We make toys to order for a large toy company, which reopens our price every year. It wants a battery-driven walking toy robot with a drill hand, for children over three. Switched on, the robot walks straight ahead on tables and hard floors, swings both arms, turns its head from side to side and flashes its one eye. A child can also pose the shoulders and elbows, and the arms keep that pose while it walks.

The toy company supplies the character drawings: one eye, an antenna, a drill for the right hand and a fist for the left. The fist takes the range's hand-held accessories.

Children will hold a foot while it walks, twist the head and lean on it. None of this may wreck the drive. Since the price only goes down, bought items should be common types with more than one maker.

| Need | Target or limit |
|---|---|
| Volume | 200,000 a year |
| Cost ex works, without cells | 4.50 euros at most, falling 3 % a year |
| Height and width, arms down | 200 and 130 mm at most |
| Mass with cells | 250 g at most |
| Supply | two AAA cells (IEC LR03, up to 10.5 x 44.5 mm), 3 V |
| Electric power for the drive | 0.9 W |
| Running time | 2 h on a set of cells |
| Walking speed | 1 m in 30 s or less |
| Elbow | bends through at least 80 degrees |
| Accessory grip | 4 x 6 mm |
| EN 71-1 | 110 N pressed on the head, 90 N pull on parts that can be gripped, 0.34 N m twist |
| EN 62115 | cells reached only with a tool, fasteners stay captive, a blocked drive stays safe |

---

**What the brief asks of the structure**

The 110 N on the head can land on one foot. With the toy's own 2 N, one leg must carry 112 N. The 90 N pull means that projecting parts are trapped by shape wherever possible. A speed of 1 m in 30 s is 33 mm/s.

**Design decisions**

1. **The feet shuffle on one-way wheels.** A robot that lifts its feet must balance on one sole. The feet are 45 mm apart on centres and 35 wide, so each sole would have to reach more than 5 mm past its own edge to pass the middle, and the two would have to interlock. Instead, each foot has two 12 mm wheels with rubber tyres, ratchets and gravity pawls. The foot going forward rolls, and the one going back grips and pushes the body on.

2. **One motor drives everything.** A second motor for arms and head would add about 17 g, more gears and more cost. A 130-size brushed motor takes 0.9 W at 3 V and has many makers. It stands upright in the chest: laid across at that height, its can and bosses need 28.6 mm, but the shoulder hubs are only 22.2 apart.

3. **A worm and one spur pair give 80:1.** The worm turns a 20-tooth wheel, then 10 teeth drive 40. The motor's 8,000 rpm becomes 100 rpm. Spur pairs of 4:1 would take four stages and still need a stage to turn the corner. The compound gear is nylon and runs against acetal, since unlike plastics wear each other less.

4. **A small crank makes a long step.** Each leg rocks on the hip shaft, and a lever carries it up to a crank 14 mm above. The ankle is 68 mm below the hip, so a throw of 1.75 gives a step of 2 x 1.75 x 68 / 14 = 17 mm. About 3.6 mm is lost in play and ratchet teeth. Two steps a turn give 26.8 mm, or 45 mm/s.

5. **A link keeps the soles level.** The leg tilts up to 7.35 degrees. With a rigid ankle and axles 38.4 mm apart, one axle would lift 5 mm. A free ankle would let the body tip over. A levelling link 11 mm behind the leg's pivots makes a parallelogram. The weight lies between its two sides and takes up the play.

6. **A clutch protects the gears, and a fuse and a cutout protect the motor.** A held foot would otherwise load the gears with the stall torque, 2.3 x 80 x 0.35 = 64 mN m. A spring of 3.7 N presses the output gear onto a toothed dog with 45-degree flanks at a mean radius of 3.4 mm. That gives 13 mN m without friction and 20 to 30 with it. A resettable fuse holds 0.3 A and trips by 0.6 A. The slipping clutch may draw less than that, so a thermal cutout on the motor's can opens at 72 °C; several makers sell the type for battery packs.

7. **Arms and head borrow the crank's motion.** An eccentric with 1.5 mm throw moves a link on an 8.5 mm lever, so each shoulder hub swings about 10 degrees each way. A fork on the left hub moves a peg 5 mm from the neck's axis, which turns the head about 15 degrees each way. A forced head slips on an O-ring until its lugs meet the torso at 30 degrees, so the twist stays out of the drive.

8. **Posed joints hold by friction.** A 21 N spring presses each shoulder onto its hub. Two faces at about 3.1 mm radius and a friction of 0.2 give 26 mN m, against some 5 from the arm's weight. An O-ring squeezed onto the elbow pin brakes the forearm with some 20 mN m. Whether poses last through a walk, also with an accessory in the fist, is to be tested.

9. **The cells ride in a backpack.** In the legs they would lie lower, but their leads would flex 100 times a minute. The door has a tab and one screw, which a nylon washer in a tube keeps in the door.

10. **Price settles the materials.** The shells are ABS with walls near 1.5 mm: it is cheaper than a PC blend and, unlike polypropylene, takes cement and paint readily. Only the hip shaft, link shaft, link pins and crankshaft are hardened. With 112 N on the right foot, whose tyres stand 13 mm out from the gearbox's hip boss, the 3.5 mm hip shaft sees 112 x 13 / 4.2 = 347 MPa at that boss, too close to yield for soft wire.

**Torque and force along the drive**

- Crank: walking takes about 6 mN m (estimate). The motor's lasting 0.6 mN m gives 0.6 x 80 x 0.35 = 17.
- Hips: 17 / 1.75 x 14 / 68 = 2.0 N at the ankles in mid stroke, about the toy's weight.
- Gear teeth: at 30 mN m the 40-tooth gear carries 30 / 10 = 3 N.

**Making, at 200,000 a year**

- Shells, upper arms, gearbox, levelling links, feet, drill and fist: injection moulded ABS, with draft and parting planes down the limbs. Knee plates, eye ring and barrel ornament: the same, then sprayed gold or silver. Shin halves, feet, soles and levelling links serve both legs, which saves moulds.
- Worm, output gear, cranks, arm links, hubs, neck post, wheels and pawls: moulded acetal. Compound gear and clutch dog: moulded nylon.
- Lens: clear polycarbonate. Antenna and ear cap: soft PVC, so that they can't poke.
- Tyres: pressed natural rubber.
- Shafts and pins: cold-formed wire, knurled where they are pressed in.
- Contacts: stamped steel, nickel plated. Springs: coiled wire. Board: etched FR4, with fuse, capacitor and resistor.
- Bought: motor, thermal cutout, slide switch, flashing LED, plugs and sockets, O-rings, washer, sleeve and 27 screws.

**Wires**

Two short wires join the cells to the board in the back. Two go to the motor, one of them by way of the cutout, and two to the eye through the hollow neck. None enters a limb. Motor and lamp have keyed plugs of different sizes, with slack to lay the back open.

**Assembly and service**

1. Fit wheels and pawls in the soles, close the feet, pin on the levelling links and press in the ankle pins.
2. Close each thigh round its link, the right one also round the hip shaft. Close and cement the shins, then add the knee plates.
3. Close the forearms round drill and fist, pin the elbows, and close the shoulders round hubs and upper arms.
4. Glue the cutout to the motor's can and wire it to the minus tag. Stack the drive into the left gearbox half, fit the right half and second crank, and screw it shut.
5. Fit link shaft, arm links and legs.
6. Close the head round lens, lamp, antenna and neck post. Fit contacts and board in the rear shell.
7. Stand the gearbox on its feet. Hang the arms on its stubs and set the head on its ledges.
8. Fit the front shell, plug in the wires, screw on the back, then add cells and door.

Four screws open the torso for service. The cemented knees can't be opened without damage; that is the price of a slim joint.

**Check against the brief**

- Volume: moulding, stamping and cold forming suit 200,000 a year, but the output isn't shown yet: cavities and cycle times, for 800,000 wheels among others, have to be worked out.
- Cost: not costed, nor is the yearly fall of 3 %; both need a priced parts list before release. One motor, shared leg moulds, ABS and few hardened pins serve it.
- Size: met, 180 high and 115 wide against 200 and 130.
- Mass: about 200 g estimated, to be weighed.
- Supply: met; two cells of 10.5 x 44.5 take 21 of the bay's 22 in width, and contacts and dimple leave 49.4 - 44.5 - 1.7 = 3.2 for each spring.
- Electric power for the drive: 3 V x 0.2 A = 0.6 W walking (estimate), against 0.9 W; the current is to be measured.
- Bought items: common types, but plugs and sockets are specified as JST's, so a second maker's equivalents have to be approved.
- Running time: to be tested. At the full 0.3 A, 2 h takes 0.6 Ah, within reach of an alkaline AAA.
- Speed: 1 m in 22 s by calculation, to be tested, as is walking straight.
- Elbow: met, 90 degrees against 80.
- Accessory grip: the socket is drawn at least 4.05 x 6.05 for 4 x 6; the accessories' tolerance must be asked of the buyer and the socket set to it.
- Press on the head: to be tested; the hip shaft's 347 MPa stands against a yield of 640 if it is hardened to class 8.8, which its drawing must state.
- Pull: not met at the feet, where it would break a crank pin (see below); elsewhere to be tested. The drill's flange overlaps its opening by 30 mm², so 90 N gives 3 MPa there. The antenna's tang sees 90 / 11.5 = 8 MPa beside its peg.
- Twist: to be tested. Each head lug takes 0.34 / 0.0074 / 2 = 23 N.
- Cell access: the door needs a screwdriver, and a washer keeps its screw; how firmly the washer holds on the thread is to be tested.
- Blocked drive: to be tested. The clutch may slip at about 0.55 A, below the fuse's sure trip. So the thermal cutout on the motor's can opens by heat alone, at 72 °C, however little current the slipping clutch draws. The test must also show that it stays shut on a long walk.

Two weak spots remain. A foot forced back from the end of its stroke can't turn the crank: 45 N at the ankle puts 220 N on the acetal crank pin, 47 MPa in bending. The 90 N pull doubles that to 94 MPa, more than acetal bears. Die-cast zinc cranks would bear it, but not the shaft between them: 440 N, 4.65 mm outside the bearing's middle, leaves 1.9 N m in the 2.5 mm crankshaft, or some 1,300 MPa with its flat. So before release the zinc cranks, a thicker crankshaft with the clutch that sits on it, its bearings and the thighs' levers have to be worked out together for the pull's 440 N, at the cost of some grams and cents. And the soles clear the floor by only 1 mm, and the skids at their heels by 0.4, so carpet will stop it. The model doesn't have the stronger crank drive yet: it still has the acetal cranks, with the crankshaft, bearings and levers not yet strengthened.

design.py (build123d, millimetres) builds the pieces and their assembly, and ends with product, the parts list, where each made piece names the folder of its shop programs. Its other words: bodies: what moves as one, the first standing still; joins: how the copies of a body hold; joints: a tree, each at 0 in the pose drawn; stops: copies that meet at the end of a range; loops: pins that close a linkage; couples: gears, screws, belts and cables; followers: pushed along until they touch; rolls: how it runs on the floor; cables: drawn only; order: each copy with the way it comes from, and how far; show: about six seconds of the product at work; along: threaded on before the wire is fixed; yearly: how many are made in a year; spec: the ratings, loads, sizes and flows of such a product; drives: what moves each axis; tools: tool points with their payload. Part 1 of 4:

FILE: design.py
"""Walking toy robot with a drill hand: one 3 V motor shuffles the feet, swings the arms and turns the head.

The robot faces -y, and its left side is +x. Torso, head, gearbox and legs are dimensioned in heights above the floor;
arms, wheels and drive parts from their own axes. An outline is a list of (u, v) or (u, v, corner radius).
A skin is a list of rows (height, half width, crown on the + side, crown on the - side, fullness + side, fullness - side).
"""

import functools
import math
from bisect import bisect
from itertools import accumulate

from build123d import *


def both(*half):
    """A symmetric outline from its +u half."""
    return [*half, *[(-p[0], *p[1:]) for p in reversed(half) if p[0]]]


def oblong(u0, u1, v0, v1, *radius):
    return [(u0, v0, *radius), (u1, v0, *radius), (u1, v1, *radius), (u0, v1, *radius)]


def gable(half, low, high):
    """The outline of a house with a rounded roof."""
    return both((half - 1, low, 1.6), (half, low + 0.3 * (high - low)), (half, high - 3.6, 2), (half - 6, high, 9))


def around(radius, degrees, centre=(0, 0)):
    return (centre[0] + radius * math.cos(math.radians(degrees)), centre[1] + radius * math.sin(math.radians(degrees)))


def flipped(points, way=-1):
    return [(way * p[0], *p[1:]) for p in points]


# ---- Parting planes
FRONTAL, FRONT, REAR = Plane.XZ, 1, -1  # torso and head: outlines in (x, z)
LATERAL, LEFT, RIGHT = Plane.YZ, 1, -1  # limbs and gearbox: outlines in (y, z)
LEVEL = Plane.XY  # feet: outlines in (x, y)
OUTER, INNER = 1, -1  # halves of a limb, as on the left side

# ---- Axes
NECK_Z, SHOULDER_Z, ELBOW_Z, HIP_Z, ANKLE_Z = 141.7, 130, 101, 83, 15
CRANK_Z = 97
SHOULDER_X, ELBOW_X, THIGH_X, SHIN_X = 40.5, 42, 20, 22.5  # seams of the limbs
ELBOW_BEND, ELBOW_MOST = 72, 90
# Hip and ankle lie ahead of the body's weight and the levelling link behind it, so that the weight takes up the play of all four pivots
HIP_Y, LINK_Y, LINK_X = -5, 6, 21

# ---- Moulding
WALL, RIB, DRAFT, PIN_DRAFT, SKIN_DRAFT = 1.5, 1.2, 1, 0.6, 1.5
FAR = 30  # clear of the crown of any shell
PLAY, GAP = 0.1, 0.2  # a side in a moulded bearing, and between mouldings that pass each other
RUN, LEAD_IN = 0.1, 0.3  # a bore over the steel pin that it runs on; the chamfer at a hole's mouth
TIGHT = 0.02  # a hole under a pin's wire; the knurl stands 0.15 over the wire and is drawn plain

# ---- Self-tapping screws of 2.3 in moulded bosses, and locating pegs
SCREW_D, SCREW_HEAD_D, SCREW_HEAD_H = 2.3, 4.4, 1.9
SHORT_SCREW, SCREW, DOOR_SCREW, LONG_SCREW = 6, 8, 12, 16
PILOT_D, CLEAR_D, BOSS_D, WELL_D, TUBE_D = 1.8, 2.5, 4.8, 5, 7.2
SPIGOT_D, SPIGOT_H, SCREW_SEAT = 3.8, 1, 2.5  # the head bears SCREW_SEAT from the seam
PEG_D, PEG_H, PEG_POST_D, PEG_SOCKET_D = 2, 2.5, 2.8, 4.2

# ---- Lines in the surface
GROOVE_W, GROOVE_DEPTH = 0.8, 0.3
SEAM_W, SEAM_H = 0.4, 0.15  # the line that runs down a limb moulded in one piece

# ---- Torso
CHEST = [(111.6, 19, 14.5, 9, 3, 4), (112.6, 22, 18.2, 11.6, 3, 4), (115, 25.3, 20.6, 13.3, 3, 4.5), (118.5, 27.8, 21.6, 14, 3.2, 4.5),
         (123, 28.2, 21.3, 14, 3.2, 4.5), (129.5, 28.3, 18.8, 14, 3.2, 4.5), (136, 28.2, 15.8, 13.7, 3.2, 4.5),
         (140.5, 27, 12.6, 12.4, 3, 4), (143.8, 23.3, 9.2, 9.4, 2.8, 3.4), (146, 18.8, 5.6, 5.8, 2.6, 3), (146.8, 15.5, 2.8, 2.8, 2.5, 2.5)]
ABDOMEN = [(89.5, 12, 14.2, 10, 3.2, 3), (95.5, 15.4, 16.2, 10.6, 3.1, 3.8), (100, 17.2, 17.6, 11, 2.8, 3.5),
           (104.5, 19.3, 18.6, 11, 2.8, 3), (107.5, 21.1, 18.8, 11, 2.8, 3), (112, 21.6, 18.6, 11, 2.8, 3), (118, 21.6, 18, 11, 2.8, 3)]
PELVIS = [(68, 6.9, 9.6, 9, 5, 5), (69.5, 8.5, 11.4, 10.6, 5, 5), (72, 9.3, 12.5, 11.6, 5, 5), (79.5, 9.5, 14.3, 13, 5, 5),
          (85, 12.2, 15.4, 13.6, 5, 4.5), (89, 16.4, 16.4, 13.8, 4, 4), (92.3, 20, 17.2, 13.8, 3.2, 3.5),
          (96.5, 22.7, 17.6, 13.8, 2.6, 3.2), (100, 23, 17.2, 13.6, 2.5, 3), (103.5, 21.7, 16.4, 13.2, 2.5, 3),
          (108.5, 18.5, 15, 12.4, 2.5, 3)]
CHEST_WALL = 1.7
SADDLE = both((9.8, NECK_Z), (16, 147.6), (16, 152))  # between the shoulders' peaks
BELT_TOP = both((7, 94.8, 6), (13.8, 99.5, 8), (18.2, 104), (24, 108.6), (24, 114))
TORSO_SCREWS = [(way * x, z) for x, z in ((20, 139), (17.9, 99.6)) for way in (1, -1)]
CROTCH_PEG = (0, 74.5)
# Chest armour
PANEL_RISE, PANEL_BEVEL, COLLAR_DEPTH, RIDGE_RISE = 1, 1, 0.6, 0.5
COLLAR = both((4.3, 129.4), (7, 136.4, 12), (11.2, 141.2), (15.4, 144.4), (15.4, 149))
COLLAR_RIDGE = [(4.7, 129.9), (7.4, 136.4, 12), (14.4, 142.8), (15.4, 141.2), (9.2, 135.4, 10), (6.4, 129.2)]
PANEL_LEFT = [(2.3, 121), (4.8, 126), (16.2, 132.8, 1), (24.7, 129.2), (24.2, 120.6), (17.4, 126.6), (10.5, 121.1),
              (13.4, 114.2), (3.8, 117)]
PANEL_RIGHT = [(-2.3, 121), (-4.8, 126), (-16.2, 132.8), (-24.7, 130.4, 1.5), (-24, 118.5, 3), (-21, 115, 2),
               (-13.4, 114.2, 8), (-3.8, 117)]
PORT_AT = (17, 120)
PORT = [(0, -5), (5.9, -5), (4.2, 0.4), (3.5, 0.4), (3.1, 0), (2.8, 0), (2.4, 0.9), (1.9, 0.9), (1.5, 0.4), (0.9, 1.1, 1), (0, 1.1)]
ALMOND = [(11.4, 137), (16.2, 140.4, 3), (24.2, 136.3), (19.5, 134.2, 6), (13.8, 134, 1.5)]
ALMOND_LENS_AT, ALMOND_LENS = (17, 137), (9.5, 4.4)
POD_AT = (-14.3, 119.6)
POD = [(-5.6, -3.3, 2.6), (5.8, -2.8, 2.9), (5.8, 3.6, 2.9), (-5.6, 2.4, 2.6)]
POD_LEVELS = [(-2, POD, -0.6), (1.3, POD, 0.3), (1.9, POD, 0.9), (2.2, POD, 2)]
POD_CORE = oblong(-18.6, -10, 117.8, 121.6, 1.8)
POD_CORE_TOP, CORE_FOOT = 20, 12
RAIL = [(-19.9, 121.4), (-12.6, 123.2), (-15.4, 135.6), (-22.7, 133.8)]
RAIL_TOP = Plane((-17.7, -18.9, 129), (0.93, -0.2, 0.3), (-0.3, -0.9, 0.33))
RAIL_RIDGE = [(-16.4, 134), (-15.3, 134), (-14.9, 143), (-15.8, 143)]
BARREL_PITCH, BARREL_DIMPLE_D, BARREL_DIMPLE_X, BARREL_DIMPLE_Z = 4.5, 0.7, 0.7, 1.55
BARREL = [(0, -3.7), (1.2, -3.7), (1.7, -2.6), (1.8, -1.9), (1.5, -1.6), (1.9, -1.3), (1.9, 1.3), (1.5, 1.6), (1.8, 1.9), (1.7, 2.6),
          (1.2, 3.7), (0, 3.7)]
SPINE, SPINE_DEPTH, SPINE_SLOPE = oblong(-1.7, 1.7, -5.6, 5.6), 1, 35  # under the barrels, in a groove of the rail
BLADE = [(14.6, 116.5), (24, 118.5, 2), (24.6, 134.5, 1), (14.6, 134.5)]  # shoulder blade
# Belly
BELLY_FRAME = both((6.9, 103.2, 1), (9.9, 115.5))
BELLY_PLATE = both((4.9, 102.2, 1.2), (6.4, 111.6), (3, 113.6))
BELLY_RISE = 2.1
BUTTON_Z = 111.8
BUTTON = [(0, 17.5), (3, 17.5), (2.9, 22.6, 1.3), (0.5, 23.1), (0.4, 22.7), (0, 22.7)]
BUTTON_CORE_D = 4
HOSE = [(5, 99.5), (9.4, 100), (12.1, 102.2), (13, 105.4)]
HOSE_END, HOSE_D, HOSE_ROOT_D, HOSE_RIBS = (14.1, 114.5), 3.2, 2.5, 9
COUPLING = [(0, -5.4), (1.9, -5.4, 0.4), (2.2, -3.2, 0.4), (1.6, -2.9), (2.1, -2.5, 0.3), (2.1, 2.5, 0.3), (1.6, 2.9), (2.2, 3.2, 0.4),
            (1.9, 5.4, 0.4), (0, 5.4)]
# Pelvis
RECESS_X, RECESS_Z = 6.6, 90.3
RECESS_D, RECESS_FLOOR, STUD_D = 5.8, 15.4, 2
BELT_SLOT = [(12.4, 94.4, 0.7), (13.6, 93, 0.7), (19, 97.4, 0.7), (17.8, 99.2, 0.7)]
BUCKLE_SLOT, SLOT_DEPTH, CROTCH_RIB = oblong(-2, 2, 90, 91.8), 0.4, oblong(-1, 1, 70.5, 82)
# Seats and openings
HIP_SOCKET = [(0, 10), (8.6, 10), (11.9, 13.6, 6), (12.8, 17.5, 10), (12.9, 27), (0, 27)]  # (radius, x)
GEARBOX_WINDOW = oblong(5, 11.2, 79.8, 89)
SHOULDER_PAD = [(27, 0), (27, 8.6), (28.6, 8.6), (28.9, 0)]  # (x, radius)
HUB_LAND = oblong(26, 31, SHOULDER_Z - 5.6, SHOULDER_Z + 5.6)
GEARBOX_RIB_X = 3.6
GEARBOX_RIB_Z = {FRONT: (86, 124), REAR: (86, 117)}
CHEEK_Z, CHEEK_X, CHEEK_LAP = (90.5, 116), 12.5, 2.2  # hold the gearbox sideways
LEVER_ROOM, LEVER_ROOM_Y = oblong(9, 14.1, 91.5, 105), 8.2  # where the leg's lever swings
# Backpack for two AAA cells (IEC LR03)
CELL_D, CELL_L, CELL_PITCH, CELL_ROOM = 10.3, 44.3, 10.8, 5.45
BAY_HALF, BAY_Z0, BAY_Z1 = 11, 87.1, 136.5
BAY_FLOOR, BAY_TOP = 14.2, 26.2  # behind the seam
PACK = oblong(-13, 13, 85.5, 141.3, 1.5)
LIP_Z, LIP_ROOM, TAB_HALF, TAB_LAP = 137.9, (137.5, 139.9), 4, 1.5
DOOR_SCREW_Z, DOOR_BOSS_D = 81.9, 6.4
# A nylon washer on the thread keeps the screw in the door: it lies in a tube, so it is still 3 up the screw when the tip leaves the boss
RETAINER_D, RETAINER_T, DOOR_TUBE_H = 4, 0.5, 3.5
DOOR = both((3.6, 78.2, 3.3), (3.6, 85.9, 1), (12.5, 85.9, 1.2), (12.5, LIP_Z - GAP, 0.5))
DOOR_PANEL = oblong(-9.5, 9.5, 104, 134, 2)
GRIP_Z, GRIP_PITCH, GRIP_RIBS, GRIP_HALF = 92, 2.5, 4, 6
DOOR_RAIL_Z, DOOR_RAIL_H = (93, 131), 2.5
CELL_RIB = oblong(-RIB, RIB, BAY_Z0 + 8, BAY_Z1 - 8)  # parts the two cells
CELL_RIB_H = 2
CONTACT_T, CONTACT_H, CONTACT_GRIP = 0.5, 10, 0.02
DIMPLE_D, DIMPLE_H = 2.6, 0.7  # reaches past the keepers to the shortest pip of IEC LR03, 0.8; it also centres a spring
BARB_H, BARB_Y = 0.2, (1, 2.2)  # cuts into the side of the slot
TAG_W, TAG_L, TAG_HOLE_D, TAG_SLOT = 3.4, 4.8, 1.2, 1.1  # solder tag of a terminal
KEEPER_LAP, KEEPER_T, KEEPER_H = 0.9, 1.1, 3  # the slots that grip the contacts at the bay's ends
TERMINAL_X = (BAY_HALF + RIB / 2) / 2
TERMINAL_HALF = (BAY_HALF - RIB / 2) / 2 + CONTACT_GRIP
CELL_SPRING_D, CELL_SPRING_WIRE, CELL_SPRING_COILS, CELL_SPRING_FREE = 5.5, 0.4, 3, 8
CELL_SPRING_L = BAY_Z1 - BAY_Z0 - CELL_L - 2 * CONTACT_T - DIMPLE_H
CELL_Y = BAY_FLOOR + CELL_ROOM
TAG_HOLES = [(TAG_HOLE_D, (0, TAG_W / 2 - TAG_L))]
TERMINAL_DIMPLES, BRIDGE_DIMPLES = [(0, CELL_ROOM)], [(way * CELL_PITCH / 2, CELL_ROOM) for way in (1, -1)]
# Switch board
BOARD_AT = (18.4, 6.2, 125.6)
BOARD_W, BOARD_L, BOARD_T = 11.8, 19, 1
# The board's +x is the robot's -x
BOARD = [(-BOARD_W / 2, -BOARD_L / 2, 3.5), *oblong(-BOARD_W / 2, BOARD_W / 2, -BOARD_L / 2, BOARD_L / 2, 1)[1:]]
BOARD_LEDGE = oblong(14.5, 20, 113.5, BOARD_AT[2] - BOARD_L / 2 - PLAY)  # keeps it from turning on its screw
SWITCH_AT, BOARD_SCREW_AT = (-1.5, 3.3), (3, -0.3)
CELL_PADS = {LEFT: (4, 7), RIGHT: (4, 4.5)}  # plus and minus; their two short wires stay in the back
# Sockets on the board's front, JST B2B-PH-K and B2B-ZR: place, pitch, hole, body, and height with the plug in
SOCKETS = {"motor": ((2.4, -6.8), 2, 0.8, (5.9, 4.5, 6), 8), "lamp": ((-3.1, -6.8), 1.5, 0.7, (4.5, 3.5, 4.5), 5.6)}
SOCKET_WALL, SOCKET_FLOOR, PLUG_KEY = 0.5, 1.4, 0.8
POWER_WIRE, LAMP_WIRE = 0.9, 0.7
WIRE_Y, WIRE_X, WIRE_Z = 9.3, 11.4, 137.8  # down the gearbox's back, forward past the board's edge, and the lamp's way over the motor
# Each wire's height in the gearbox's clip, and the corner of its slack in the left breast, which lets the back lie open while it is plugged
WIRE_WAYS = {"motor +": (124.5, 19.4, -14), "lamp +": (123.6, 21, -12.6), "lamp -": (122.8, 22.4, -11.6), "motor -": (121.9, 20.2, -9.6)}
WIRE_FENCE = oblong(11.3, 12.3, 115.8, 124.9)  # keeps the slack from the left arm's link
WIRE_HOLE_D, SWITCH_HOLE_D, SWITCH_PITCH = 0.8, 0.9, 2.5
SWITCH_BODY, SWITCH_KNOB, SWITCH_KNOB_H, SWITCH_TRAVEL = (3.7, 8.6, 3.5), 1.5, 5, 2
SWITCH_ROOM = 0.6  # round the knob, beyond its travel
BOARD_PLANE = Plane(BOARD_AT, (-1, 0, 0), (0, 1, 0))

# ---- Head
HEAD = [(143.8, 5.4, 11.2, 6, 3.6, 2.2), (146, 6.7, 11.9, 7.6, 3.3, 2.2), (149.3, 8.8, 11.5, 9.8, 2.9, 2.3), (152, 9.7, 11, 11, 2.7, 2.4),
        (155.5, 9.9, 11.1, 11.6, 2.6, 2.4), (159.3, 10, 11.8, 11.8, 2.4, 2.4), (163, 9.3, 10.5, 11, 2.5, 2.4),
        (165.8, 7.7, 8.2, 9, 2.4, 2.4), (167.6, 5, 5.2, 6, 2.3, 2.3), (168.4, 1.8, 1.9, 2.2, 2, 2)]
HEAD_WALL = 1.4
NECK = [(0, NECK_Z + GAP), (9.7, NECK_Z + GAP), (9.3, 145.5, 12), (8.1, 151.5), (0, 151.5)]  # (radius, z)
EYE_Z, EYE_FLOOR, EYE_D, LENS_D = 153, 8.8, 9.8, 5.1
EYE_FLAT = 4.1  # the brow cuts the ring off this far above its centre
SOCKET = both((2.2, 147.9, 4.8), (5.1, 150.8, 4.8), (5.1, EYE_Z + EYE_FLAT + GAP, 3), (0, EYE_Z + EYE_FLAT + PLAY, 12))
SOCKET_MOUTH = both((3.4, 146.9, 4), (8.4, 151.4, 6), (8.8, 159.6, 3), (0, 157.6, 12))
SOCKET_TOP = 12.4
MOUTH, MOUTH_DEPTH = oblong(-3.2, 3.2, 144.9, 146), 0.4
BROW = both((0, 158.2, 8), (6.4, 161.6), (5.6, 162.6), (0, 159.7, 7))
EYE_RING = [(LENS_D / 2 + PLAY / 2, 0), (EYE_D / 2, 0), (EYE_D / 2, 1.3), (4.3, 1.9), (LENS_D / 2 + PLAY / 2, 1.6)]
IRIS_LEAVES, IRIS_TURN, IRIS_GROOVE, IRIS_FLOOR = 6, 15, 0.3, 1.45
LENS_FRONT = 11
LENS_FLANGE_D, LENS_BACK = 6.8, 4.8
LED_D, LED_L, LED_RIM_D, LED_RIM_H = 3, 4.2, 3.8, 1  # T-1 lamp
LEAD, LEAD_PITCH, LEAD_L = 0.5, 2.5, 4.5  # its leads
LED_SEAT_D, LAMP_BLADE_HALF = 3.1, 1.2
EAR_Z, EAR_D, EAR_X, EAR_ROOT_X = 154.9, 10, 12.4, 6
STEM_D, STEM_HEAD_D, STEM_HEAD_H = 3.6, 5.6, 1.3  # of ear cap and antenna
TANG_X, TANG_W, TANG_T = 4.5, 6.2, 3.2  # behind the stem's head; a peg of the face shell passes through it
TANG_PEG_X, TANG_PEG_D, TANG_POST_D = 7.2, 2.4, 4.4
EAR_CAP_D, EAR_CAP_H, EAR_GROOVE_X = 6.7, 2, 10.9
JAW = [(3.9, 144.5), (4.7, 144.5), (8.4, 150.2), (7.7, 150.5)]
ANTENNA_TOP = 180
ANTENNA_DISC = [(0, 0), (4.9, 0.15, 0.6), (4.9, 3.3, 1), (3, 3.6), (2.4, 4.5, 1), (0, 4.7)]
ANTENNA = [(EAR_Z, 1.6, 4.4, 4.4, 3, 3, 1.75, 3), (160, 1.7, 3.4, 3.6, 3, 3, 1.8, 3), (169, 1.55, 2.2, 2.8, 2.6, 2.6, 1.65, 2.6),
           (177, 1.25, 1.5, 1.8, 2.3, 2.3, 1.35, 2.3), (179.2, 1, 1.1, 1.3, 2, 2, 1.25, 2), (ANTENNA_TOP, 0.4, 0.45, 0.5, 2, 2, 1.2, 2)]
ANTENNA_RIB_Z, ANTENNA_RIB_PITCH, ANTENNA_RIBS = 162, 2.1, 5
ANTENNA_RIB = oblong(-1.3, 1.3, -0.7, 0.7, 0.6)
TANG_PEGS = [(way * TANG_PEG_X, EAR_Z) for way in (1, -1)]
HEAD_SCREW, HEAD_PEGS = (0, 162.6), [(-5.6, 148.6), (5.6, 148.6)]
# Neck post
NECK_JOURNAL_D, NECK_BORE_D, NECK_CORE_D = 10, 3, 7
NECK_FLANGE_D, NECK_FLANGE_Z = 14.4, (139.2, 140.1)
NECK_RING_D, NECK_RING_CORD, NECK_SQUEEZE = 5, 1.5, 0.25  # O-ring 5 x 1.5: the head slips on it when it is forced
NECK_GROOVE_Z, NECK_TOP = (141.8, 143.8), 145
NECK_PEG_X, NECK_PEG_D, NECK_PEG_Z = 5, 2, 136.9
HEAD_TURN = 30  # degrees each way, until the head's lugs meet the torso
HEAD_LUG_R, HEAD_LUG_HALF, HEAD_LUG_Z = (6.4, 8.4), 1.6, 140.5
SLEEVE_D, SLEEVE_WALL, SLEEVE_Z, SLEEVE_SQUEEZE = 2.7, 0.5, (145.4, 148.6), 0.2  # the head's shells clamp the lamp's wires in it
SLEEVE_RIB = oblong(-2.3, 2.3, 146.4, 147.4)

# ---- Shoulders: outlines in (y, z) about the shoulder's axis, levels outward and inward from the seam
WEDGE_FLOOR = -12.4  # right shoulder
WEDGE_OUTER = [(0, gable(11.8, WEDGE_FLOOR, 13.2), 0), (8.6, gable(11.5, WEDGE_FLOOR + 0.1, 12.4), 0), (11.3, gable(11.2, -10.4, 11.7), 0),
               (12.6, gable(11, -5.6, 11.3), 0), (15.2, gable(10.6, -3.4, 10.5), 0), (16.3, gable(9.6, 1, 9.3), 0)]
WEDGE_INNER = [(0, gable(11.8, WEDGE_FLOOR, 13.2), 0), (4, gable(11.7, WEDGE_FLOOR + 0.05, 13.1), 0),
               (9.4, gable(11.4, WEDGE_FLOOR + 0.15, 12.3), 0), (11.3, gable(10.4, -10.2, 10.8), 0)]
DISC_Z = -4.4
DISC = [(0, 9.6), (10.3, 9.4), (10.2, 13, 0.6), (9.1, 13.2), (8.4, 14.7, 0.7), (0, 15.4)]  # (radius, y): front and back
DISC_ROOM = [(0, 8), (6.4, 8), (6.2, 13.2), (0, 13.7)]
GILL_Z, GILL_PITCH, GILLS = 0.2, 2.7, 3
GILL_HALF, GILL_W, GILL_STEP = 6.5, 1.6, 0.3
LOW_GILLS = [(-7, 12.7), (-9.4, 12.1)]  # height and level
EAVE_Z = 8  # a groove along the front and the back
DRUM_FLOOR = -10.5  # left shoulder
BAND = both((10.6, DRUM_FLOOR, 3.2), (12.9, -3, 12), (12.9, 13.6, 12.4))
BAND_HALF, BAND_EDGE = {OUTER: 8.6, INNER: 7.3}, {OUTER: 3, INNER: 1.4}
BAND_ROOM_HALF = 5.8
NOTCH_ANGLES, NOTCH = (45, 90, 135, 205, 335), oblong(10.9, 16, -1.6, 1.6)  # round the band's outer edge
CHIN = both((7.6, DRUM_FLOOR + 0.05, 1), (8.4, -5))  # under the drum, round the arm's flange
CHIN_HALF = {OUTER: 10, INNER: 10.6}
DRUM = [(0, 5), (10, 5), (9.7, 11.3, 1), (0, 11.3)]  # (radius, level): toward the torso
DOME = [(0, 6), (10, 6), (9.7, 11, 5), (5.4, 15.4, 7), (0, 15.8)]
CREST = [(5, both((11.3, -2.2), (11.3, 3.2)), 0), (11.3, both((10.7, -2.1), (10.7, 3.1)), 0), (15.3, both((7, -2), (7, 3)), 0),
         (16.7, both((3.2, -1.9), (3.2, 2.9)), 0)]
RIVETS, RIVET_D, RIVET_FLOOR = [(way * 7.9, z) for way in (1, -1) for z in (-0.8, 1.8)], 1, 13.5  # dimples in the crest
FLAP = both((3.6, -20, 1.2), (6, -10), (6, -5))
FLAP_LEVELS = (9.5, 11.3)
PLATE_Z, PLATE_HALF, PLATE_RISE = [(-8.8, 4.6), (5.6, 8.6)], {OUTER: 4.4, INNER: 5.4}, 1  # on the band's front
PLATE_WINDOW_Z, PLATE_WINDOW_HALF = (-2.2, 2.6), {OUTER: 1.9, INNER: 3.8}
SHOULDER_FACE = 11.3  # from the seam to the face toward the torso
SHOULDER_SCREWS = {LEFT: [(8.2, -1)], RIGHT: [(-6.8, -5.2), (6.8, -5.2)]}
SHOULDER_PEGS = {RIGHT: [(-8.8, 5.6), (8.8, 5.6)], LEFT: [(-10, -1), (0, 10.8)]}
SOCKET_BOSS_D = 10.4

# ---- Upper arms: profiles in (radius, z) about the shoulder's axis
ARM_END = -25.4
ARM_NECK_AF, ARM_FLANGE_D, ARM_FLANGE_H = 14, 16.4, 1.3  # trapped in the shoulder
PLAIN_ARM = [(ARM_END, 6.4, 5.4, 8.1, 2.4, 2.6), (-22, 7.3, 6.5, 8.5, 2.3, 2.5), (-17, 8.4, 8.4, 9, 2.2, 2.4),
             (WEDGE_FLOOR + 0.5, 8.9, 9.6, 9.3, 2.2, 2.3)]
RIBBED_ARM = [(0, ARM_END), (5.6, ARM_END - 0.1), (8.6, -23.6, 3.5), (8.7, -20.5, 0.4), (8.1, -20.1), (8.9, -19.7, 0.4), (8.8, -17.4, 2),
              (7.6, -16.5), (8.3, -16, 0.4), (8.3, -15.3, 0.4), (7.9, -14.9), (9.7, -13.6, 2.2), (9.3, DRUM_FLOOR), (0, DRUM_FLOOR)]
ARM_CORE_D = (11.2, 9)  # at the top and at the floor

# ---- Elbows
FORK_W, FORK_GAP, FORK_FLOOR = 12.4, 5.2, 5
CHEEK_R, TONGUE_R = 5, 4.6
TONGUE_L, STOP_START = 8.5, 2
ELBOW_PIN_D, ELBOW_HEAD_D, ELBOW_HEAD_H, ELBOW_KNURL = 2.7, 4.6, 0.9, 2.4
ELBOW_PIN_L = FORK_W - ELBOW_HEAD_H - GAP
ELBOW_POINT_D, ELBOW_POINT_L = 1.9, 1.1  # it opens the ring on its way in
ELBOW_PIN = [(0, -ELBOW_HEAD_H), (ELBOW_HEAD_D / 2 - 0.3, -ELBOW_HEAD_H), (ELBOW_HEAD_D / 2, 0.3 - ELBOW_HEAD_H), (ELBOW_HEAD_D / 2, 0),
             (ELBOW_PIN_D / 2, 0), (ELBOW_PIN_D / 2, ELBOW_PIN_L - ELBOW_POINT_L), (ELBOW_POINT_D / 2, ELBOW_PIN_L), (0, ELBOW_PIN_L)]
# An O-ring 2.5 x 1.5 is shut between the tongue's halves, which squeeze it onto the pin by a fifth: it holds 20 mN m
ELBOW_RING_D, ELBOW_RING_CORD, ELBOW_POCKET_D, ELBOW_POCKET_H = 2.5, 1.5, 5.1, 0.95

# ---- Forearms: about the elbow, pointing along -y
DRILL_Z = -2.5
COLLAR_PROFILE = [(0, 5.4), (4.4, 5.6), (8.4, 9.4, 5), (10.9, 12.6, 2), (11.2, 14.8), (10.8, 15.2), (11.5, 15.6), (11.7, 18.6), (11.2, 19),
                  (11.7, 19.4), (11.7, 23.4, 1.2), (0, 23.7)]  # (radius, length)
DRILL_STEPS = [(20.8, 24.2, 9.8), (24.2, 34.5, 8.8), (34.5, 43, 7.1), (43, 50.5, 5.1)]  # octagons: from, to, radius over the corners
DRILL_TIP_D, DRILL_END, DRILL_RIB_D = 6.2, 58, 2.6
DRILL_POINT_D, DRILL_POINT_L = 4.2, 1.5  # a blunt cone
DRILL_FLANGE_D, DRILL_FLANGE_H = 19.8, 1.1
DRILL_SEAT, DRILL_SEAT_R = DRILL_STEPS[0][0] - PLAY, 8.9  # a rib round the collar's inside backs the drill's flange
COLLAR_ROOM = [(0, 7.2), (3.8, 7.3), (7.4, 10.5), (9.5, 13.2), (10.1, 19.3), (DRILL_SEAT_R, 19.4), (DRILL_SEAT_R, DRILL_SEAT - PLAY / 2),
               (10.1, DRILL_SEAT), (10.2, 22), (0, 22.2)]
FOREARM_SCREW = {RIGHT: (-17, DRILL_Z), LEFT: (-18.5, -3)}
FOREARM_PEG = {RIGHT: (-9.7, DRILL_Z), LEFT: (-10.6, -3)}
BOX_END = -27
BOX = [(-7.4, 4.4, 2.6), (-6, -6, 3), (-10, -10.4, 3), (BOX_END, -10.6), (BOX_END, 4.7)]
BOX_HALF, BOX_EDGE = 7.9, 2.2
SHIELD = [(-2.6, 5.5), (-5.4, -6.4, 3), (-9.6, -10.8, 3), (-28.6, -11, 6), (-39.5, -6.6, 2), (-39.5, 1.4, 2), (-28.6, 5.6, 9)]
SHIELD_T, SHIELD_EDGE = 2.4, 1.5
BOX_RIBS = [oblong(-21.7, -20.4, 3, 5.3), oblong(-24.3, -23, 3, 5.3)]
BOX_PANEL = oblong(-19.2, -12.6, 3, 5)  # on top; it runs out into the shield
PALM = oblong(-40.5, BOX_END - PLAY, -9.9, 4.7, 2.6)
PALM_HALF, PALM_EDGE = 7.2, 2.2
FINGERS, FINGER_TOP, FINGER_PITCH = 4, 5.2, 3.75
FINGER_W, FINGER_EDGE = 4.1, 1.7
FINGER = [(-8.2, -32.4, 2.2), (-8.4, -41.4, 3.4), (-0.5, -44, 14), (6.9, -42, 2.6), (6.9, -32.4, 2.2)]  # (x, y)
FINGER_SETBACK = (0.1, 0, 0.15, 0.4)
THUMB_AT, THUMB_WAY, THUMB = (-6.2, -34.4, 2), (-0.1, -1, 0), (12.5, 5.2)
GRIP_HOLE = oblong(-2.1, 2.1, -38.4, -32.2)
WRIST, WRIST_HALF, WRIST_LAP, WRIST_FLANGE = (-7.4, 2), 5.4, 1, 1.3
FIST_CORE_END = -40

# ---- Thighs: as on the left leg
THIGH = [(57.7, 8.8, 9.2, 7, 3, 3), (60.5, 9.3, 9.5, 8.8, 3, 3), (66, 10.2, 9.4, 9.3, 3, 3), (72, 11, 9.4, 9.4, 3, 3),
         (78, 11.5, 9.4, 9.2, 2.8, 3), (83, 11.4, 9, 8.6, 2.7, 3), (88, 10.1, 7.8, 6.8, 2.6, 2.8), (91.6, 7.5, 6.6, 4.6, 2.6, 2.6),
         (93.7, 4.4, 5, 2.8, 2.6, 2.4), (94.5, 2.2, 3, 1.8, 2.4, 2.2)]
THIGH_PAD = both((4, 67.6, 1.5), (6.6, 76, 6), (6, 85, 4), (3, 88.4, 2))
THIGH_PANEL = {  # (x, z): the raised front and back
    INNER: [(0, 93), (-1.5, 91.4), (-4.8, 87.6, 8), (-7, 76, 8), (-6.6, 72, 4), (-3.8, 67.6, 3), (-3.6, 63), (0, 63)],
    OUTER: [(4, 63), (4.1, 68.3, 3), (6.7, 74.4, 3), (6.2, 82), (1.6, 92), (0, 93), (0, 63)],
}
THIGH_GROOVE_Z, THIGH_RISE = 82.4, 0.5
KNEE_BUMP_Z = 63.2
KNEE_BUMP = [(0, 6), (5, 6), (4.6, 9.6, 1), (2.2, 11.5, 3), (0, 11.6)]
THIGH_SCREW, THIGH_PEG, KNEE_BUMP_CORE_D = (-2.5, 74.2), (-3, 67.5), 6
LEVER_X, LEVER_T, LEVER_ROOT_Z = 11.2, 2.4, 87.2
LEVER = [(-8.4, 79.6, 3.2), (4, 79.6, 1), (4, 86, 9), (5, 93, 9), (5, 103.7, 4.9), (-5, 103.7, 4.9), (-5, 94, 9),
         (-8.4, 85, 4)]
STUB_Z, STUB_HALF, STUB_W, STUB_CHAMFER = 44.4, 9.3, 6.5, 2.6  # the thigh's end inside the shin
# The hip shaft's collar is shut in the right thigh, and a screw in its other end keeps the left thigh on
HIP_SHAFT_D, HIP_JOURNAL_D, HIP_COLLAR_D, HIP_COLLAR_T = 3.5, 4, 6, 1.6
HIP_END_X, HIP_TUBE_D = {LEFT: 24, RIGHT: 26}, 6.6
HIP_SCREW_D, HIP_SCREW_L, HIP_SCREW_HEAD = 2.5, 6, (5, 2.1)  # ISO 7045
HIP_WELL_D, HIP_TAP_L, HIP_DRILL_D, HIP_DRILL_L = 5.6, 7, 2.05, 8
HIP_STOP_PLAY = 0.05  # at the ends of a step the thigh's window comes this near the link shaft, and a forced leg stops on it
LINK_SHAFT_D, PIN_D, LINK_HUB_HALF, LINK_EYE_D, LINK_T = 3, 2, 2.5, 5.6, 3.2
LINK_BAR_Y, LINK_TAPER_L = (-3.2, 1.3), 6  # the bar stands forward, clear of the knee's back
LINK_GUIDE_Z, LINK_GUIDE_D = 75.5, 2.6  # a post in each shell keeps the link in its plane

# ---- Shins: alike on both legs. Rows end in (shift to the rear, fullness of the front)
SHIN_TOP = 57.6
SHIN = [(7, 18, 15.9, 15.9, 3.2, 3.2, 2.5, 2.8), (14, 18.8, 16, 16, 3.2, 3.2, 2, 2.8), (21, 18.6, 15.6, 15.6, 3.1, 3.1, 2, 2.7),
        (28, 17.2, 14.7, 14.7, 3, 3, 2.7, 2.2), (33.5, 15.8, 12.6, 12.6, 3, 3, 2.8, 2), (39, 14.6, 11.2, 11.2, 3, 3, 2.4, 2.1),
        (48, 14.2, 11, 11, 2.8, 2.8, 2.2, 2.5), (54.5, 12.9, 10.7, 10.7, 3, 3, 1.1, 3), (SHIN_TOP, 11.4, 9.4, 9.4, 3.2, 3.2, 0.2, 3.2)]
SKIRT = [(-25, 22.6), (-12.2, 22), (-6.2, 11.6, 3), (4.4, 11.6, 3), (13, 21.8, 4), (25, 22.6), (25, 0), (-25, 0)]  # cut away over the foot
INSTEP_ARCH = both((11.4, 19), (9, 22.4, 9), (0, 26, 14))
SHIN_FRONT = [(-9, 24), (-16.6, 24), (-15.2, 31), (-13.9, 37.4), (-12.6, 37.6), (-12.6, 56.6),
              (-9, 56.8)]  # ladder, and the land under the knee plate
SHIN_FRONT_HALF, RUNG_HALF, RUNG_RISE = 5.2, 4.2, 0.7
RUNG_Y = (-12, -17.6)
RUNG_Z = [(26.6, 29), (30.6, 33), (34.8, 36.4)]
CALF = both((4.4, 43, 3), (6.6, 51, 8), (5.4, 56, 3))
CALF_RISE = 1.8
ANKLE_DOMES = [((5.5, 29), 6.5, 16.7), ((3.5, 19.4), 8.5, 17.7)]  # place, radius of the sphere, its crown
ANKLE_GUARD = [(-2.6, 22.4, 1.5), (-10.2, 24, 3), (-8, 32.4, 3), (-2.6, 32.8, 1.5)]
GUARD_RISE = 1.1
SHIN_CORD, SHIN_CORD_D = [(-2.6, 42), (-3.6, 31.5)], 2.4
HEEL_BUMP_Z = 33
HEEL_BUMP = [(0, 15), (5, 15), (4, 20.6, 3), (0, 21)]  # (radius, y)
SHIN_CREASE = [(-14, 37.2), (-14, 37.9), (-4.4, 45.2), (-4, 44.8)]  # from the knee plate's foot up to the calf
SHIN_SCREWS = [(-2, 52), (-3, 36.5)]  # the lower well is centred on the cord
STUB_SEAT_Z, CEMENT = 45, 0.03  # the thigh is cemented in the shin's mouth and in a shelf under it
ANKLE_BOSS, ANKLE_BOSS_D, ANKLE_PIN_HALF = 10.8, 4.6, 14.2

# ---- Knee plates: outlines in (x, z), levels forward from the shin's land
KNEE_Y, KNEE_SHIFT, KNEE_WALL = -12.6, 1.3, 1.2
KNEE_PEG_Z, KNEE_PEG_H = (42, 54), 2
KNUCKLE_Z, KNUCKLE_D, KNUCKLE_X = 60.6, 6.8, (5.4, 8)
LONG_PLATE = both((4.3, 38.2, 1.4), (6.5, 55, 14), (4.8, 65.4, 1.4))
LONG_STRIP = both((3, 46.8), (2.3, 64))
RIBBED_PLATE = both((4.3, 38.2, 1.4), (5.6, 45.9), (5.4, 65, 1.4))
KNEE_BARS, KNEE_BAR_HALF = [(43.6, 48.2), (52, 56.6)], 6.6
KNEE_FIN_Z, KNEE_FIN_PITCH, KNEE_FINS = 59.4, 1.6, 3
KNEE_FIN_HALF, KNEE_FIN_T = 4.1, 1.3
KNEE_H, KNEE_CREST, KNEE_EDGE = 3.2, 4.7, 1.2
KNEE_WAIST, KNEE_SEAM_DEPTH = oblong(-4.5, 4.5, 47.6, 52.6, 2.3), 0.25

# ---- Feet: outlines in (x, y), x from the ankle's middle, y from the torso's seam
SOLE = both((10.8, -37.4, 4), (15.4, -24, 40), (17.5, 2, 60), (17, 18, 20), (13.8, 30.2, 5))
SOLE_Z, SOLE_TOP, SOLE_RIM = 1, 5.5, 1.3
FOOT_TOP = both((8, -30.5, 1), (9.2, -22, 12), (7.9, 2, 30), (8.2, 18.4, 8), (8, 27.4, 2))
FOOT_TOP_Z = 24
ROOF = [(-39, 2.2, 1.8), (-33, 11, 10.6), (-27.5, 16.8, 15.8), (-17.5, 22, 18.7), (-11, 21.8, 18.2), (6, 20.6, 18.4),
        (31.6, 16.3, 15.5)]  # y, height at the middle, at the eaves
ROOF_FLAT, ROOF_EAVE = 3.1, 11
STRAP, STRAP_SLOT = oblong(-3.2, 3.2, 0.3, 10.8), oblong(1.3, 2.3, 1.6, 6.4)  # on the instep, measured up its slope
TOE_CAP = both((4.9, 1.6), (3.1, 6.2))  # on the toe, likewise
FOOT_WALL = 1.4
TOE_NOTCH = oblong(-0.3, 0.3, SOLE[0][1] - 1, SOLE[0][1] + 0.25)
ANKLE_PAD, ANKLE_PAD_Y, ANKLE_PAD_Z = ANKLE_BOSS - GAP, (HIP_Y - 3.2, LINK_Y + 3), ANKLE_Z - 2.8  # a flat on either side
ANKLE_BORE_L = 3.2
LINK_WINDOW = oblong(-3.4, 3.4, LINK_Y - 4.3, LINK_Y + 3.1)  # for the link of either leg
HEEL_SKID, HEEL_SKID_Z = oblong(-7, 7, 27.7, 29.3, 0.6), 0.4  # catches it on a slope with the arms posed back
FOOT_SCREWS, FOOT_SEAT_Z = [(0, -9.4), (0, -1.1)], 3.5
# Ratchet wheels and gravity pawls
WHEEL_Y, WHEEL_D, WHEEL_HALF, AXLE_L = (-20, 18.4), 12, 6.3, 16.4
TYRE_X, TYRE_SEAT_D, TYRE_STRETCH = (-5.2, 2.2), 9.4, 0.5
RATCHET_X, RATCHET_TEETH, RATCHET_D, RATCHET_ROOT_D = (3.2, 5.7), 20, 10.6, 9.2
WHEEL_HUB_D, WHEEL_FLANGE_D, WHEEL_RIM = 4.2, 10.8, 1.2
PAWL_AT, PAWL_HUB_D, TRUNNION_D = (6, 5.3), 3, 1.8
PAWL_LIFT, PAWL_STOP_H = 12, 2.08  # a rib this far above its pivot stops it, so that it falls back after a somersault
PAWL_X = 3.9  # its blade clears the wheel's flange with all end play taken up
POST_X = (WHEEL_HALF + GAP, WHEEL_HALF + GAP + FOOT_WALL)
POST_RIB_HALF = 1.8

# ---- Drive: worm on 20 teeth, then 10 on 40, 80:1; outlines in (y, z)
MODULE, PRESSURE_ANGLE, PINION_SHIFT = 0.5, 20, 0.3
WHEEL_TEETH, PINION_TEETH, GEAR_TEETH = 20, 10, 40
WORM_D, WORM_L = 5, 7  # pitch diameter, and length
WORM_PLAY, BACKLASH, DEDENDUM = 0.05, 0.07, 1.4  # the spur gears' contact ratio is 1.4, and 1.06 with all play against it
COMPOUND_ANGLE = 148  # from the crank, up and forward
COMPOUND_AT = around(MODULE * (PINION_TEETH + GEAR_TEETH) / 2, COMPOUND_ANGLE, (0, CRANK_Z))
MOTOR_Y = COMPOUND_AT[0] + (MODULE * WHEEL_TEETH + WORM_D) / 2 + WORM_PLAY
MOTOR_Z = 109.5  # its front face
MOTOR_D, MOTOR_FLATS, MOTOR_L = 20, 15, 25  # size 130
MOTOR_SHAFT_D, MOTOR_SHAFT_L = 2, 9.5
MOTOR_NOSE, MOTOR_TAIL, MOTOR_TAG_AT = (6, 1.6), (10, 2), (3, 6.6)
# Thermal cutout on the can's back, under the minus tag: width, thickness and length; it lies in a window of the gearbox
CUTOUT, CUTOUT_Z = (3.9, 1.2, 5.8), MOTOR_Z + 17.5
CUTOUT_R = (MOTOR_D + CUTOUT[1]) / 2
CUTOUT_TURN = math.degrees(math.asin(MOTOR_TAG_AT[0] / CUTOUT_R))
WORM_BORE = MOTOR_SHAFT_D - 0.05
WORM_TOP = MOTOR_Z - MOTOR_NOSE[1] - GAP
GEARBOX_X, GEARBOX_WALL, GEAR_CASE_R = 8.9, 1.3, 12.2
GEARBOX_FRONT = MOTOR_Y - MOTOR_D / 2 - PLAY - GEARBOX_WALL
GEARBOX_BACK = MOTOR_Y + MOTOR_D / 2 + PLAY + GEARBOX_WALL
GEARBOX_TOP = MOTOR_Z + MOTOR_L + PLAY + GEARBOX_WALL
GEARBOX = [(-8.8, 80, 2.8), (9, 80, 2.8), (9, 88.4), (GEAR_CASE_R, 92.8, 5), (GEAR_CASE_R, 113.4, 2.6), (GEARBOX_BACK, 113.4),
           (GEARBOX_BACK, GEARBOX_TOP, 1.5), (-9, GEARBOX_TOP, 1.5), (GEARBOX_FRONT, 129, 2), (GEARBOX_FRONT, 102, 3), (-GEAR_CASE_R, 99),
           (-GEAR_CASE_R, 92.8, 5), (-8.8, 88.2)]
GEARBOX_SCREWS = [(0.6, HIP_Z), (9.5, 110.6)]
SHAFT_BOSS_X, HIP_BOSS_X = 5, LEVER_X - GAP  # where the bosses of hip and link shaft begin and end
GEAR_SHAFT_X = (0.3 - GEARBOX_X, 10.4)
# The head stands on four ledges while the torso is closed; pushed down after that, its floor lands on the saddle first
NECK_LEDGE_X, NECK_LEDGE_Y, NECK_LEDGE_Z = 2.5, (4.6, 8), 136.8
WIRE_CLIP_X = 5.9
WHEEL_X, PINION_X, GEAR_X = (-1.5, 1.5), 6.8, (3.9, 6.7)
GEAR_RECESS_D, GEAR_HUB_D, GEAR_HUB_X, GEAR_LIP = 15.5, 6.6, 0.6, 1
CRANKSHAFT_D, CRANKSHAFT_HALF = 2.5, 10
CRANKSHAFT_FLAT = 0.85  # from the axis: it clocks the two cranks half a turn apart
CRANK_JOURNAL_D, CRANK_X, CRANK_PLAY = 5.4, 6.4, 0.15
CRANK_THROW, CRANK_PIN_D, ECCENTRIC_D, ECCENTRIC_X = 1.75, 4, 8.8, (9.1, 11)
CRANK_PIN_END = LEVER_X + LEVER_T - PLAY
# The ends of a step: forward, and back
HIP_RANGE = [math.degrees(math.atan2(CRANK_Z - HIP_Z, -HIP_Y) - math.acos((way * CRANK_THROW - HIP_Y) / math.hypot(HIP_Y, CRANK_Z - HIP_Z)))
             for way in (-1, 1)]
ECCENTRIC = around(1.5, 17)  # square to the arm's link, with the leg's pin at the top
# Slip clutch: the spring presses the output gear onto the dog with 3.7 N; at 30 mN m the gear rides over the dog's teeth
DOG_D, DOG_X, DOG_HUB_D = 8.8, 5.4, 4.3
DOG_TEETH, DOG_TOOTH_H, DOG_TOOTH_R = 6, 0.5, (2.7, 4.1)
DOG_CREST, DOG_FLANK_ANGLE = 0.7, 45
CLUTCH_SPRING_D, CLUTCH_WIRE, CLUTCH_COILS, CLUTCH_FREE = 4.4, 0.5, 5, 9
CLUTCH_SPRING_L = GEAR_HUB_X + CRANK_X
ARM_LINK_X, ARM_LINK_W, ARM_PIN_D, EYE_WALL = (9.25, 10.85), 3.2, 2.6, 1.3
EAR_R = 8.5  # of the shoulder hub's lever
ARM_LINK_L = math.hypot(EAR_R + ECCENTRIC[0], SHOULDER_Z - CRANK_Z - ECCENTRIC[1])
HUB_X, HUB_PLATE_T, HUB_D, HUB_END_X = 11.1, 1.8, 9, 25.85
HUB_JOURNAL_D, HUB_SEAT_X, HUB_SPIGOT_D, HUB_CORE_D = 7.5, 32.4, 4.8, 4
HUB_STUB_D, HUB_STUB_X, STUB_CORE_D = 5.4, 23.5, 3.2  # on the gearbox: it carries the arm while the torso is closed
# A spring of 21 N presses each shoulder onto its hub: the arm slips at 25 mN m, five times what its weight asks
ARM_SPRING_D, ARM_SPRING_WIRE, ARM_SPRING_COILS, ARM_SPRING_FREE, ARM_SPRING_L = 7, 0.8, 3, 9.2, 5.6
HUB_SCREW_X = HUB_SEAT_X + WALL + ARM_SPRING_L
FLANGE_HEAD_D, FLANGE_HEAD_T = 8, 0.7
FORK_R, PRONG, PRONG_X, FORK_WEB_X = 7.9, 1.5, 3.8, 6.8  # the left hub's fork, which swings the neck
# Steel shafts and pins: steps of (from, to, diameter) along x, and where they are knurled. Each is pressed in up to its collar or
# shoulder, or to the floor of its bore, and its knurl lies in the seat that it enters first
COLLAR_T, COLLAR_LAP = 0.6, 0.6


def collared(d, half, seat):
    """The steps of a pin whose collar bears at x = seat."""
    return [(-half, seat, d), (seat, seat + COLLAR_T, d + 2 * COLLAR_LAP), (seat + COLLAR_T, half, d)]


LINK_COLLAR_X, PIN_COLLAR_X = HIP_BOSS_X - COLLAR_T, ANKLE_PAD - COLLAR_T
HIP_COLLAR_X = (-THIGH_X - HIP_COLLAR_T / 2, HIP_COLLAR_T / 2 - THIGH_X)
RODS = {
    "Crankshaft": ([(-CRANKSHAFT_HALF, CRANKSHAFT_HALF, CRANKSHAFT_D)], (LEAD_IN - CRANKSHAFT_HALF, CRANKSHAFT_HALF - LEAD_IN)),
    "Hip shaft": ([(-HIP_END_X[RIGHT], HIP_COLLAR_X[0], HIP_JOURNAL_D), (*HIP_COLLAR_X, HIP_COLLAR_D),
                   (HIP_COLLAR_X[1], -HIP_BOSS_X, HIP_JOURNAL_D), (-HIP_BOSS_X, HIP_END_X[LEFT], HIP_SHAFT_D)],
                  (-HIP_BOSS_X, -SHAFT_BOSS_X)),
    "Link shaft": (collared(LINK_SHAFT_D, LINK_X + LINK_HUB_HALF, LINK_COLLAR_X), (SHAFT_BOSS_X, LINK_COLLAR_X)),
    "Gear shaft": ([(*GEAR_SHAFT_X, PIN_D)], (PINION_X + GAP + LEAD_IN, GEAR_SHAFT_X[1] - LEAD_IN)),
    "Ankle pin": (collared(PIN_D, ANKLE_PIN_HALF, PIN_COLLAR_X), (ANKLE_PAD - ANKLE_BORE_L, PIN_COLLAR_X)),
    "Link pin": (collared(PIN_D, ANKLE_PAD, PIN_COLLAR_X)[:2], (ANKLE_PAD - ANKLE_BORE_L, PIN_COLLAR_X)),
    "Axle": (collared(PIN_D, AXLE_L / 2, WHEEL_HALF - COLLAR_T), (0, WHEEL_HALF - COLLAR_T)),
}
# These are bent by knocks on the legs and by a hand that leans on the head
HARDENED = ("Hip shaft", "Link shaft", "Link pin", "Crankshaft")

# ======================================================================== Shapes that the mouldings share


def outline_edges(points, inset=0.0):
    """The lines and arcs through points, moved inward by inset."""
    spots = [Vector(p[0], p[1]) for p in points]
    following = spots[1:] + spots[:1]
    hand = math.copysign(1, sum(a.cross(b).Z for a, b in zip(spots, following)))
    corners = []
    for k, point in enumerate(points):
        come, go = (spots[k] - spots[k - 1]).normalized(), (following[k] - spots[k]).normalized()
        half = math.atan2(come.cross(go).Z, come.dot(go)) / 2
        left = Vector(-come.Y - go.Y, come.X + go.X).normalized()
        tip = spots[k] + left * (hand * inset / math.cos(half))
        if len(point) < 3:
            corners.append([tip])
            continue
        radius = max(point[2] - inset * hand * math.copysign(1, half), 0.2)
        run, bulge = radius * math.tan(abs(half)), math.copysign(radius / math.cos(half) - radius, half)
        corners.append([tip - come * run, tip + left * bulge, tip + go * run])
    edges = []
    for here, then in zip(corners, corners[1:] + corners[:1]):
        if len(here) > 1:
            edges.append(Edge.make_three_point_arc(*here))
        edges.append(Edge.make_line(here[-1], then[0]))
    return edges


def outline(points, inset=0.0):
    return Wire(outline_edges(points, inset))


def stack(plane, levels, side=1):
    """A faceted solid through levels of (height, outline, inset)."""
    return Solid.make_loft([plane.offset(side * h) * outline(points, inset) for h, points, inset in levels], ruled=True)


def prism(plane, points, start, end, draft=DRAFT, inset=0.0):
    """An outline drawn from one height to another; it narrows by draft on the way."""
    return stack(plane, [(start, points, inset), (end, points, inset + abs(end - start) * math.tan(math.radians(draft)))])


def pad(plane, points, start, end, radius, draft=DRAFT, inset=0.0):
    """A prism whose far edge is rounded."""
    solid = prism(plane, points, start, end, draft, inset)
    return solid.fillet(radius, [edge for edge in solid.edges() if abs(plane.to_local_coords(edge @ 0.5).Z - end) < 1e-6])


def keeled(plane, points, half, inset=0.0):
    """An outline drawn to both sides of a parting plane, with draft each way."""
    taper = inset + half * math.tan(math.radians(PIN_DRAFT))
    return stack(plane, [(-half, points, taper), (0, points, inset), (half, points, taper)])


def through(plane, points, side, inset=0.0):
    """An outline carried from the seam out through a half shell, widening on the way."""
    return prism(plane, points, -side, side * FAR, -DRAFT, inset)


def pin(plane, at, d, start, end, draft=PIN_DRAFT):
    """A round post or core pin, d across at start; it narrows by draft on the way."""
    foot = Plane(plane.from_local_coords((*at, start)), plane.x_dir, plane.z_dir * math.copysign(1, end - start))
    length = abs(end - start)
    if not draft:
        return Solid.make_cylinder(d / 2, length, foot)
    return Solid.make_cone(d / 2, d / 2 - length * math.tan(math.radians(draft)), length, foot)


def turned(profile, origin, direction):
    """A profile of (radius, length) revolved about an axis."""
    return Plane(origin, z_dir=direction) * Solid.revolve(Plane.XZ * Face(outline(profile)), 360, Axis.Z)


def bore(plane, at, d, start, end, draft=0.0, mouths=1):
    """A hole with a lead-in at its start, or at both ends."""
    r, length = d / 2, abs(end - start)
    far = [(r, length - LEAD_IN), (r + LEAD_IN, length)] if mouths == 2 else [(r - length * math.tan(math.radians(draft)), length)]
    return turned([(0, 0), (r + LEAD_IN, 0), (r, LEAD_IN), *far, (0, length)], plane.from_local_coords((*at, start)),
                  plane.z_dir * (end - start))


def peg(plane, at, d, start, end, draft=0.0):
    """A post with a lead-in at its end."""
    length = abs(end - start)
    r = d / 2 - length * math.tan(math.radians(draft))
    return turned([(0, 0), (d / 2, 0), (r, length - LEAD_IN), (r - LEAD_IN, length), (0, length)], plane.from_local_coords((*at, start)),
                  plane.z_dir * (end - start))


def half_turned(plane, profile, axis, side):
    """An outline in a parting plane, revolved to one side about an axis that lies in that plane."""
    solid = Solid.revolve(plane * Face(outline(profile)), 180, axis)
    return solid if plane.to_local_coords(solid.center()).Z * side > 0 else solid.rotate(axis, 180)


def egg(centre, direction, length, d):
    """A spheroid, length along direction and d across."""
    arc = Edge.make_ellipse(length / 2, d / 2, start_angle=0, end_angle=180)
    solid = Solid.revolve(Face(Wire([arc, Edge.make_line(arc @ 1, arc @ 0)])), 360, Axis.X)
    way = Vector(direction).normalized()
    return Plane(centre, way, way.cross(Vector(0, 1, 0))) * solid


def evenly(rows, count):
    """count rows at even steps, on curves that pass through the given ones and never overshoot them."""
    steps = [math.hypot(b[0] - a[0], max(abs(v - u) for u, v in zip(a[1:5], b[1:5]))) for a, b in zip(rows, rows[1:])]
    rates = [[(v - u) / h for u, v in zip(a, b)] for a, b, h in zip(rows, rows[1:], steps)]
    slopes = [rates[0], *([2 * p * q / (p + q) if p * q > 0 else 0 for p, q in zip(a, b)] for a, b in zip(rates, rates[1:])), rates[-1]]
    marks, out = [0, *accumulate(steps)], []
    for i in range(count):
        along = i * marks[-1] / (count - 1)
        k = min(bisect(marks, along), len(steps)) - 1
        t, h = (along - marks[k]) / steps[k], steps[k]
        weights = ((1 + 2 * t) * (1 - t) ** 2, t * (1 - t) ** 2 * h, t * t * (3 - 2 * t), t * t * (t - 1) * h)
        out.append([sum(w * v for w, v in zip(weights, ends)) for ends in zip(rows[k], slopes[k], rows[k + 1], slopes[k + 1])])
    return out


def walled(rows, wall):
    """The rows of the surface that lies wall inside the given one (outside, if wall is negative)."""
    low, high, out = rows[0][0], rows[-1][0], []
    for row in rows[::8]:
        z = low + wall + (high - low - 2 * wall) * (row[0] - low) / (high - low)
        near = [(r, math.copysign(math.sqrt(max(wall**2 - (r[0] - z) ** 2, 0)), wall)) for r in rows if abs(r[0] - z) <= abs(wall) + 1e-6]
        sizes = [way * (min if wall > 0 else max)(way * r[k] - depth for r, depth in near) for k, way in ((1, -1), (2, 1), (3, 1), (4, 1))]
        out.append([z, *sizes, *min(rows, key=lambda r: abs(r[0] - z))[5:]])
    return out


def arch(row, side, lean, tilt):
    """Half a superellipse over the seam. It leans in by lean, and tilts along the skin by tilt, for draft."""
    z, u0, u1 = row[:3]
    crown, full0, full1 = (row[k + (side < 0)] for k in (3, 5, 7))
    middle, half = (u0 + u1) / 2, (u1 - u0) / 2
    lean = min(lean * crown, 0.6 * half)
    fine = []
    for k in range(201):
        cos, sin = math.cos(k * math.pi / 200), math.sin(k * math.pi / 200) * (0 < k < 200)
        power = 2 / (full1 if cos > 0 else full0)
        rise = sin**power
        fine.append(Vector(middle + (half - lean * rise) * math.copysign(abs(cos) ** power, cos), z + tilt * crown * rise,
                           side * crown * rise))
    fine = fine[::side]
    run = [0, *accumulate((b - a).length for a, b in zip(fine, fine[1:]))]
    spots = [(bisect(run, s := run[-1] * k / 12) - 1, s) for k in range(1, 12)]
    points = [fine[0], *(fine[i] + (fine[i + 1] - fine[i]) * ((s - run[i]) / (run[i + 1] - run[i])) for i, s in spots), fine[-1]]
    ways = [Vector(-side * lean, way * tilt * crown, way * side * crown).normalized() * (run[-1] / 12) for way in (1, -1)]
    return Edge.make_spline(points, ways, parameters=list(range(13)), scale=False)


@functools.cache
def lofted(table, side, wall):
    """The solid of skin(), in the coordinates of its parting plane."""
    rows = []
    for z, half, plus, minus, full_plus, full_minus, *uneven in table:
        shift, ahead = (uneven[0], (uneven[1], uneven[1])) if uneven else (0, (full_plus, full_minus))
        rows.append((z, shift - half, shift + half, plus, minus, *ahead, full_plus, full_minus))
    rows = evenly(walled(evenly(rows, 401), wall) if wall else rows, 22)
    slope, sections = math.tan(math.radians(SKIN_DRAFT)), []
    for k, row in enumerate(rows):
        a, b = rows[max(k - 1, 0)], rows[min(k + 1, len(rows) - 1)]
        steep = min(math.hypot(1, max(abs(b[1] - a[1]), abs(b[2] - a[2])) / (b[0] - a[0])), 4)
        tilt = slope * (rows[0][0] + rows[-1][0] - 2 * row[0]) / (rows[-1][0] - rows[0][0])
        sections.append(Wire([arch(row, way, slope * steep, tilt) for way in ((side,) if side else (1, -1))]))
    surface = Shell.make_loft(sections)
    ends = [(e, Edge.make_line(e @ 0, e @ 1)) for e in surface.edges() if abs((e @ 0.5).Z) >= 1e-3]
    faces = [*surface.faces(), *(Face(Wire(end)) for end in ends)]
    if side:
        faces.append(Face(Wire([*(e for e in surface.edges() if abs((e @ 0.5).Z) < 1e-3), *(chord for _, chord in ends)])))
    return Solid(Shell(faces))


def skin(plane, table, side, wall=0.0):
    """The smooth body through a table of rows, on one side of its parting plane (0: on both); with wall, the room inside it."""
    return plane * lofted(tuple(table), side, wall)


def on_skin(plane, table, side, at, wall=0.0):
    """The point of a skin over (u, v), and its outward normal there."""
    sight = Axis(plane.from_local_coords((*at, side * FAR)), plane.z_dir * -side)
    return skin(plane, table, side, wall).find_intersection_points(sight)[0]
